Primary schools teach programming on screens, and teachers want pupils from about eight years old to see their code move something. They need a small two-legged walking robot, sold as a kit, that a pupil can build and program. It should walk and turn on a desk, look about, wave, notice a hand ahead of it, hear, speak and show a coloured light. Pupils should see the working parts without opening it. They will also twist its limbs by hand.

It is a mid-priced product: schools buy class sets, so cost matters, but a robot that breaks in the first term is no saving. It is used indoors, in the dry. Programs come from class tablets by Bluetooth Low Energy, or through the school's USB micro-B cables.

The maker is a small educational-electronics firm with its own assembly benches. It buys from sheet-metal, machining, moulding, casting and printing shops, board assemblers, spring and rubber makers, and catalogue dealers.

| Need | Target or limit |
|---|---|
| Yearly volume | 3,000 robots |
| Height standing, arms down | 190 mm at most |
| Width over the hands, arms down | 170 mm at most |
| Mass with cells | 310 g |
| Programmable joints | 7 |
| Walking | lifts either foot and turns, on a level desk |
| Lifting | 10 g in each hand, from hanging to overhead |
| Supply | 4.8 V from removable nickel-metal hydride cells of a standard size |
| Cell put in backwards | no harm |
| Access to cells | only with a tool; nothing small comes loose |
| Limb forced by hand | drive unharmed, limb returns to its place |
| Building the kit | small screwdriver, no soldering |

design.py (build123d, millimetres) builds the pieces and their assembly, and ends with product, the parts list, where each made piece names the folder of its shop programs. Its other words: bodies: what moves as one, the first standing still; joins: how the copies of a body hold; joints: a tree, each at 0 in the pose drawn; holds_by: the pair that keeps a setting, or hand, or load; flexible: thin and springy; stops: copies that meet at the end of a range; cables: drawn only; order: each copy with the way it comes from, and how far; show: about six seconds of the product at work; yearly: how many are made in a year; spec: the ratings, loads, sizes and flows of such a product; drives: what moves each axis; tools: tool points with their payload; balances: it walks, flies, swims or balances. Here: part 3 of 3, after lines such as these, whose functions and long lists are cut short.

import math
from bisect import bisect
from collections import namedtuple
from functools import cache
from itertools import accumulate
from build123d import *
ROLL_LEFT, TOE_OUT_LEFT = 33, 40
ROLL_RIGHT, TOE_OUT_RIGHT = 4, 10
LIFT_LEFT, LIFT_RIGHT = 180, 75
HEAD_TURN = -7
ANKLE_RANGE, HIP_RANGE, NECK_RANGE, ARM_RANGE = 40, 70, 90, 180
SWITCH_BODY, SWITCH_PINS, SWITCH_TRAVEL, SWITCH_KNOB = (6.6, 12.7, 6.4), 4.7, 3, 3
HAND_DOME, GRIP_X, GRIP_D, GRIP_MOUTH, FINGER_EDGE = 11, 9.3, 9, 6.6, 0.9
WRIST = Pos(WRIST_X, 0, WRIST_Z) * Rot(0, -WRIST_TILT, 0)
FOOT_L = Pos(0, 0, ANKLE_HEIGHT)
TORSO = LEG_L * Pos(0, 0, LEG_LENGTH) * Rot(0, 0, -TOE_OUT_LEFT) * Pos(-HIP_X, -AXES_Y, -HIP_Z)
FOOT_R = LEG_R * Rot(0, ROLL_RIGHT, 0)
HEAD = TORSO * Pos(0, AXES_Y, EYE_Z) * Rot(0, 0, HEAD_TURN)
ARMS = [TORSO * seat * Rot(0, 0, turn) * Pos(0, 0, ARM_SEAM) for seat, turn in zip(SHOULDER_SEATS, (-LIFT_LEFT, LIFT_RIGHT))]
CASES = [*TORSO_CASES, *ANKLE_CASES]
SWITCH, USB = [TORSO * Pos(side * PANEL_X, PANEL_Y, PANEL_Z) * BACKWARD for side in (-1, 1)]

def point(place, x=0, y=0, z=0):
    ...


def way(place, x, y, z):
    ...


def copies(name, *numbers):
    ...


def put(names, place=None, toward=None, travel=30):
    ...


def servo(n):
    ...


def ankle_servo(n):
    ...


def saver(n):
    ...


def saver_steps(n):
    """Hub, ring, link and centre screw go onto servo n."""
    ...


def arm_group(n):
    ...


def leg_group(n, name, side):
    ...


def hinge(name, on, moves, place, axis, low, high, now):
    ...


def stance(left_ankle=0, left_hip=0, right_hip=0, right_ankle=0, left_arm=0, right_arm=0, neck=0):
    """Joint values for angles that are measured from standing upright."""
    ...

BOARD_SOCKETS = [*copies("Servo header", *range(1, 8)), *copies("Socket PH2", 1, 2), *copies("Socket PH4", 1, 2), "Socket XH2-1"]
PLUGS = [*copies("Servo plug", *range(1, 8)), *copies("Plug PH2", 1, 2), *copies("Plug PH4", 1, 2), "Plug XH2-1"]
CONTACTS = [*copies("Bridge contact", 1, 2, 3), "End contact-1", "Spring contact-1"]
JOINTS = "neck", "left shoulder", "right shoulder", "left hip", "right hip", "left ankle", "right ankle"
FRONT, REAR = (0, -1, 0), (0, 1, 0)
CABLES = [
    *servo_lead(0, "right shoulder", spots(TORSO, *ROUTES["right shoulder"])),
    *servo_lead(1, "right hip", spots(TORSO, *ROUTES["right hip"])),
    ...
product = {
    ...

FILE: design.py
    "bodies": {
        "left foot": ["Left inner foot-1", "Left outer foot-1", "Ankle servo case-1", *copies("Foot screw", 1, 2)],
        "left leg": ["Leg link-1", "Ankle servo output-1", "Ankle screw-1", *saver(4)],
        "torso": ["Back shell-1", "Chassis plate-1", "Belly-1", "Battery cover-1", "Main board-1", "Speaker-1", "Microphone-1", "Switch body-1", "USB socket-1",
                  *copies("Servo case", 1, 2, 3, 4, 5), *CONTACTS,
                  *[copy for name in ("Cell", "Plate screw", "Board screw", "Panel screw") for copy in copies(name, 1, 2, 3, 4)],
                  *[copy for name in ("Belly screw", "Speaker screw", "Cover screw", "Retaining washer", "Cover insert") for copy in copies(name, 1, 2)],
                  "Radio module-1", "Radio shield-1", *BOARD_SOCKETS, *PLUGS],
        "right leg": ["Leg link-2", "Ankle servo output-2", "Ankle screw-2", *saver(5)],
        "right foot": ["Right inner foot-1", "Right outer foot-1", "Ankle servo case-2", *copies("Foot screw", 3, 4)],
        "head": ["Lower head shell-1", "Upper head shell-1", "Ranger board-1", "Socket XH4-1", "Plug XH4-1", *saver(1),
                 *[copy for name in ("Ranger can", "Ranger mesh", "Head screw") for copy in copies(name, 1, 2)]],
        **{body_name: [f"Inner arm shell-{n}", f"Outer arm shell-{n}", f"Hand-{n}", f"Arm screw-{n}", *saver(n + 1)] for n, body_name in ((1, "left arm"), (2, "right arm"))},
        "switch": ["Switch slider-1"],
    },
    "joins": [
        *[[f"Cover insert-{n}", "Back shell-1", "press"] for n in (1, 2)],  # knurled, and pressed in hot
        *[[copy, "Back shell-1", "press"] for copy in (*CONTACTS, *copies("Servo case", 1, 2, 3, 4, 5))],  # by their barbs, and between the seats' beads
        *[[f"Retaining washer-{n}", f"Cover screw-{n}", "press"] for n in (1, 2)],
        ["Socket XH4-1", "Ranger board-1", "solder"], ["Plug XH4-1", "Socket XH4-1", "press"],
        ["Microphone-1", "Belly-1", "glue"],  # a dab of glue
        *[[copy, "Main board-1", "solder"] for copy in ("Radio module-1", *BOARD_SOCKETS)],
        *[[plug, socket, "press"] for plug, socket in zip(PLUGS, BOARD_SOCKETS)],  # sprung terminals grip the pins, and the plugs pull off by hand
    ],
    "joints": [
        hinge("left ankle", "left foot", "left leg", FOOT_L, (0, 1, 0), -ANKLE_RANGE, ANKLE_RANGE, ROLL_LEFT),
        hinge("left hip", "left leg", "torso", CASES[3], (0, 0, 1), -HIP_RANGE, HIP_RANGE, TOE_OUT_LEFT),
        hinge("right hip", "torso", "right leg", CASES[4], (0, 0, 1), -HIP_RANGE, HIP_RANGE, TOE_OUT_RIGHT),
        hinge("right ankle", "right leg", "right foot", FOOT_R, (0, -1, 0), -ANKLE_RANGE, ANKLE_RANGE, -ROLL_RIGHT),
        hinge("left shoulder", "torso", "left arm", CASES[1], (0, 0, -1), 0, ARM_RANGE, LIFT_LEFT),
        hinge("right shoulder", "torso", "right arm", CASES[2], (0, 0, 1), 0, ARM_RANGE, LIFT_RIGHT),
        hinge("neck", "torso", "head", CASES[0], (0, 0, 1), -NECK_RANGE, NECK_RANGE, HEAD_TURN),
        {"name": "power", "type": "slide", "on": "torso", "moves": "switch", "at": point(SWITCH), "axis": way(SWITCH, 0, 1, 0), "range": [0, SWITCH_TRAVEL],
         "holds_by": ["Switch slider-1", "Switch body-1"]},
    ],
    "stops": [{"joint": "power", "at": at, "between": ["Switch slider-1", "Switch body-1"]} for at in (0, SWITCH_TRAVEL)],
    # Peak is a servo's stall torque on 4.8 V, and it holds two fifths of that for long. An ankle lifts the body from upright with 0.1 N m
    "drives": [*[{"joint": name, "by": servo(n), "rated": 0.07, "peak": 0.18, "speed": 500, "brake": False} for n, name in enumerate(JOINTS[:5], 1)],
               *[{"joint": name, "by": ankle_servo(n), "rated": 0.12, "peak": 0.3, "speed": 460, "brake": False} for n, name in enumerate(JOINTS[5:], 1)]],
    "tools": [{"on": f"Hand-{n}", "at": point(arm * WRIST, GRIP_X), "payload_kg": 0.01} for n, arm in enumerate(ARMS, 1)],
    "balances": True,
    "cables": CABLES,

    "order": [  # the back shell lies open side up, and is filled, wired and closed from the front
        put(["Back shell-1"]),
        put(copies("Cover insert", 1, 2), TORSO, REAR, 15),
        put(CONTACTS, TORSO, REAR, 20),
        put(["Switch body-1", "Switch slider-1"], TORSO, FRONT, 30), put(["USB socket-1"], TORSO, FRONT, 30),
        put(copies("Panel screw", 1, 2, 3, 4), TORSO, FRONT, 25),
        leg_group(2, "Right", -1), put(["@leg 2"], TORSO, FRONT, 80),
        leg_group(1, "Left", 1), put(["@leg 1"], TORSO, FRONT, 80),
        {"group": "head", "steps": [
            *saver_steps(1),
            {"group": "ranger", "steps": [put(["Ranger board-1", *copies("Ranger can", 1, 2), *copies("Ranger mesh", 1, 2)]),
                                          put(["Socket XH4-1"], HEAD, REAR, 10), put(["Plug XH4-1"], HEAD, REAR, 15)]},
            put(["@ranger"], HEAD, (0, 0, 1), 25),
            put(["Upper head shell-1"], HEAD, (0, 0, 1), 25), put(copies("Head screw", 1, 2), HEAD, (0, 0, -1), 20)]},
        put(["@head"], TORSO, FRONT, 70),
        arm_group(1), put(["@arm 1"], TORSO, FRONT, 80),
        arm_group(2), put(["@arm 2"], TORSO, FRONT, 90),
        put(["Chassis plate-1"], TORSO, FRONT, 20),
        put(copies("Plate screw", 1, 2, 3, 4), TORSO, FRONT, 15),
        {"group": "board", "steps": [put(["Main board-1"]), put(["Radio module-1", "Radio shield-1"], TORSO, FRONT, 10), put(BOARD_SOCKETS, TORSO, FRONT, 10)]},
        put(["@board"], TORSO, FRONT, 30),
        put(copies("Board screw", 1, 2, 3, 4), TORSO, FRONT, 25),
        put(PLUGS, TORSO, FRONT, 15),
        {"group": "belly", "steps": [
            put(["Belly-1"]), put(["Speaker-1", "Microphone-1"], TORSO, REAR, 35), put(copies("Speaker screw", 1, 2), TORSO, REAR, 30)]},
        put(["@belly"], TORSO, FRONT, 50),
        put(copies("Belly screw", 1, 2), TORSO, FRONT, 35),
        put(copies("Cell", 1, 2, 3, 4), TORSO, REAR, 20),  # minus end first, against the spring
        {"group": "cover", "steps": [put(["Battery cover-1"]), put(copies("Cover screw", 1, 2), TORSO, REAR, 15), put(copies("Retaining washer", 1, 2), TORSO, FRONT, 10)]},
        put(["@cover"], TORSO, REAR, 20),
    ],
    "show": [
        {"move": stance(24, -20, 20, 0, 60, 150, 35), "seconds": 1.1},
        {"move": stance(10, 0, 0, 29, 30, 60, 10), "seconds": 0.6},
        {"move": stance(0, 0, 0, 0, 10, 10, 0), "seconds": 0.5},
        {"move": stance(0, 0, 0, 0, 175, 175, -60), "seconds": 0.9},
        {"light": True, "seconds": 0.3},
        {"move": stance(0, 0, 0, 0, 90, 20, 60), "seconds": 0.8},
        {"move": stance(10, 0, 0, 29, 60, 60, 30), "seconds": 0.5},
        {"move": stance(26, 10, 30, 10, 30, 170, 0), "seconds": 0.8},
        {"move": {name: 0 for name in JOINTS}, "seconds": 0.9},
    ],
    "spec": {"grams": 310,
             "volts": 4.8},
}
